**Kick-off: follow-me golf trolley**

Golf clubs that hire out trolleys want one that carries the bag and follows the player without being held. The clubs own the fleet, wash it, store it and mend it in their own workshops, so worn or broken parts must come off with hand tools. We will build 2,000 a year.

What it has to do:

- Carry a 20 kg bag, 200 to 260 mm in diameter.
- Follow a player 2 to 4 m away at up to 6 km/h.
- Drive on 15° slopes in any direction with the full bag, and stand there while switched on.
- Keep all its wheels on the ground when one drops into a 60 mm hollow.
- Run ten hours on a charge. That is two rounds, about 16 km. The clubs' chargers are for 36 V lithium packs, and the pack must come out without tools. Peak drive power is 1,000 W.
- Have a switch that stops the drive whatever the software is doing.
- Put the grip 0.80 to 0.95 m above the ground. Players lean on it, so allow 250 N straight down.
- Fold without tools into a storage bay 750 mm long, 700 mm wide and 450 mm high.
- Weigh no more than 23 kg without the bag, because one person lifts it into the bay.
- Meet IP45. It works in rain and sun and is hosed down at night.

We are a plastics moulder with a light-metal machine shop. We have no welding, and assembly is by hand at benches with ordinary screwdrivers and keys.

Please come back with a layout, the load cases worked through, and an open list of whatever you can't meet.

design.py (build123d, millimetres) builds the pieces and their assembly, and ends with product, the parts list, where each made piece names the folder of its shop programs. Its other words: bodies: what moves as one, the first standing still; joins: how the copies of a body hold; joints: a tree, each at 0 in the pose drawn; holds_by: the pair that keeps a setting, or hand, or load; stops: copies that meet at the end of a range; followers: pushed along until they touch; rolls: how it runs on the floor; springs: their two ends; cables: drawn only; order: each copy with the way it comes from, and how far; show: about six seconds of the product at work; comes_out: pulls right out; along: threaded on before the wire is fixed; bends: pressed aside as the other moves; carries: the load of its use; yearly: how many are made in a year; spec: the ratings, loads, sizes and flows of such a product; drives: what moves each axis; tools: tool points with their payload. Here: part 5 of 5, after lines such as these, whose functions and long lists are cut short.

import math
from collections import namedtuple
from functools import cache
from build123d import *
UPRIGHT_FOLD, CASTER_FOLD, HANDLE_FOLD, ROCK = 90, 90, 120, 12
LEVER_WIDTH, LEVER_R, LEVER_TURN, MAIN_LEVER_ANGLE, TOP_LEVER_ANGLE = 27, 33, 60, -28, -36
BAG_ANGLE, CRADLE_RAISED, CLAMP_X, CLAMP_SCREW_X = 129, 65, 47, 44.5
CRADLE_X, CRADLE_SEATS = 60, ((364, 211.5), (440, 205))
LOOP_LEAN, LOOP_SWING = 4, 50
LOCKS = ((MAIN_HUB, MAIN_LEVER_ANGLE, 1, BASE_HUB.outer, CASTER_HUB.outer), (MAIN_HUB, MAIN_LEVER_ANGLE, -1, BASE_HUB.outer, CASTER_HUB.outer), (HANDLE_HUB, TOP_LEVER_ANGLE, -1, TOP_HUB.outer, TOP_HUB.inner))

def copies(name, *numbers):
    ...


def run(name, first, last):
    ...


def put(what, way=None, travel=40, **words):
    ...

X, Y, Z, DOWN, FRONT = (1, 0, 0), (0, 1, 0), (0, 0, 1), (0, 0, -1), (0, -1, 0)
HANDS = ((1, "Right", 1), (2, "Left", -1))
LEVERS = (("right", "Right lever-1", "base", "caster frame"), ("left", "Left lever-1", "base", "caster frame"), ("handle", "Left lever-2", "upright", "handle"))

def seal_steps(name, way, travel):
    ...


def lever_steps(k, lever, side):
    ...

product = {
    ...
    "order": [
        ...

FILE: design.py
        put("@base arm 1", X, 75), put("@tub", (-1, 0, 0), 10), put(run("Base arm screw", 1, 3), (-1, 0, 0), 30), put("@base arm 2", (-1, 0, 0), 75), put(run("Base arm screw", 4, 6), X, 30),
        *(step for k, ((_, lever, _, _), (_, _, side, _, _)) in enumerate(zip(LEVERS, LOCKS), 1) for step in lever_steps(k, lever, side)), put("Hub cap-4", X, 15), put("Hub cap screw-4", X, 25),
        *(step for k, _, side in HANDS for step in (put(f"@wheel {k}", (side, 0, 0), 80), put(run("Axle set screw", 2 * k - 1, 2 * k), Z, 30))),
        put("Lid gasket-1", Z, 20), put("@lid", path=[[0, 0, 30], [0, -30, 0], [0, 0, 130]]), put("@cowl", Z, 60), *seal_steps("Lid seal", DOWN, 60), put(run("Lid screw", 1, 6), DOWN, 95),
        put(["@bracket 1", "@bracket 2"], Z, 20), *(put(copies("Bracket screw", k, k + 2), path=[[0, 0, 24], [-side * CRADLE_X, 0, 0], [0, 0, 120]]) for k, _, side in HANDS), put("@battery", FRONT, 160), put(run("Cord ball", 1, 4), Z, 30),
    ],
    "show": [{"move": {"right clamp": -CRADLE_RAISED, "left clamp": -CRADLE_RAISED, "foot loop": LOOP_SWING}, "seconds": 1}, {"move": {"roll": 800}, "seconds": 2},
             {"move": {"right clamp": 0, "left clamp": 0, "foot loop": 0, "right lever": LEVER_TURN, "left lever": LEVER_TURN, "handle lever": LEVER_TURN}, "seconds": 1},
             {"move": {"handle fold": HANDLE_FOLD}, "seconds": 1}, {"move": {"upright fold": -UPRIGHT_FOLD}, "seconds": 1.5}],
    "spec": {"grams": 20000, "volts": 36, "watts": 1000, "ip": 45, "run_hours": 10, "loads": [{"joint": "foot loop", "newtons": 155}, {"on": "Grip-1", "newtons": 250, "way": list(DOWN)}]},
}
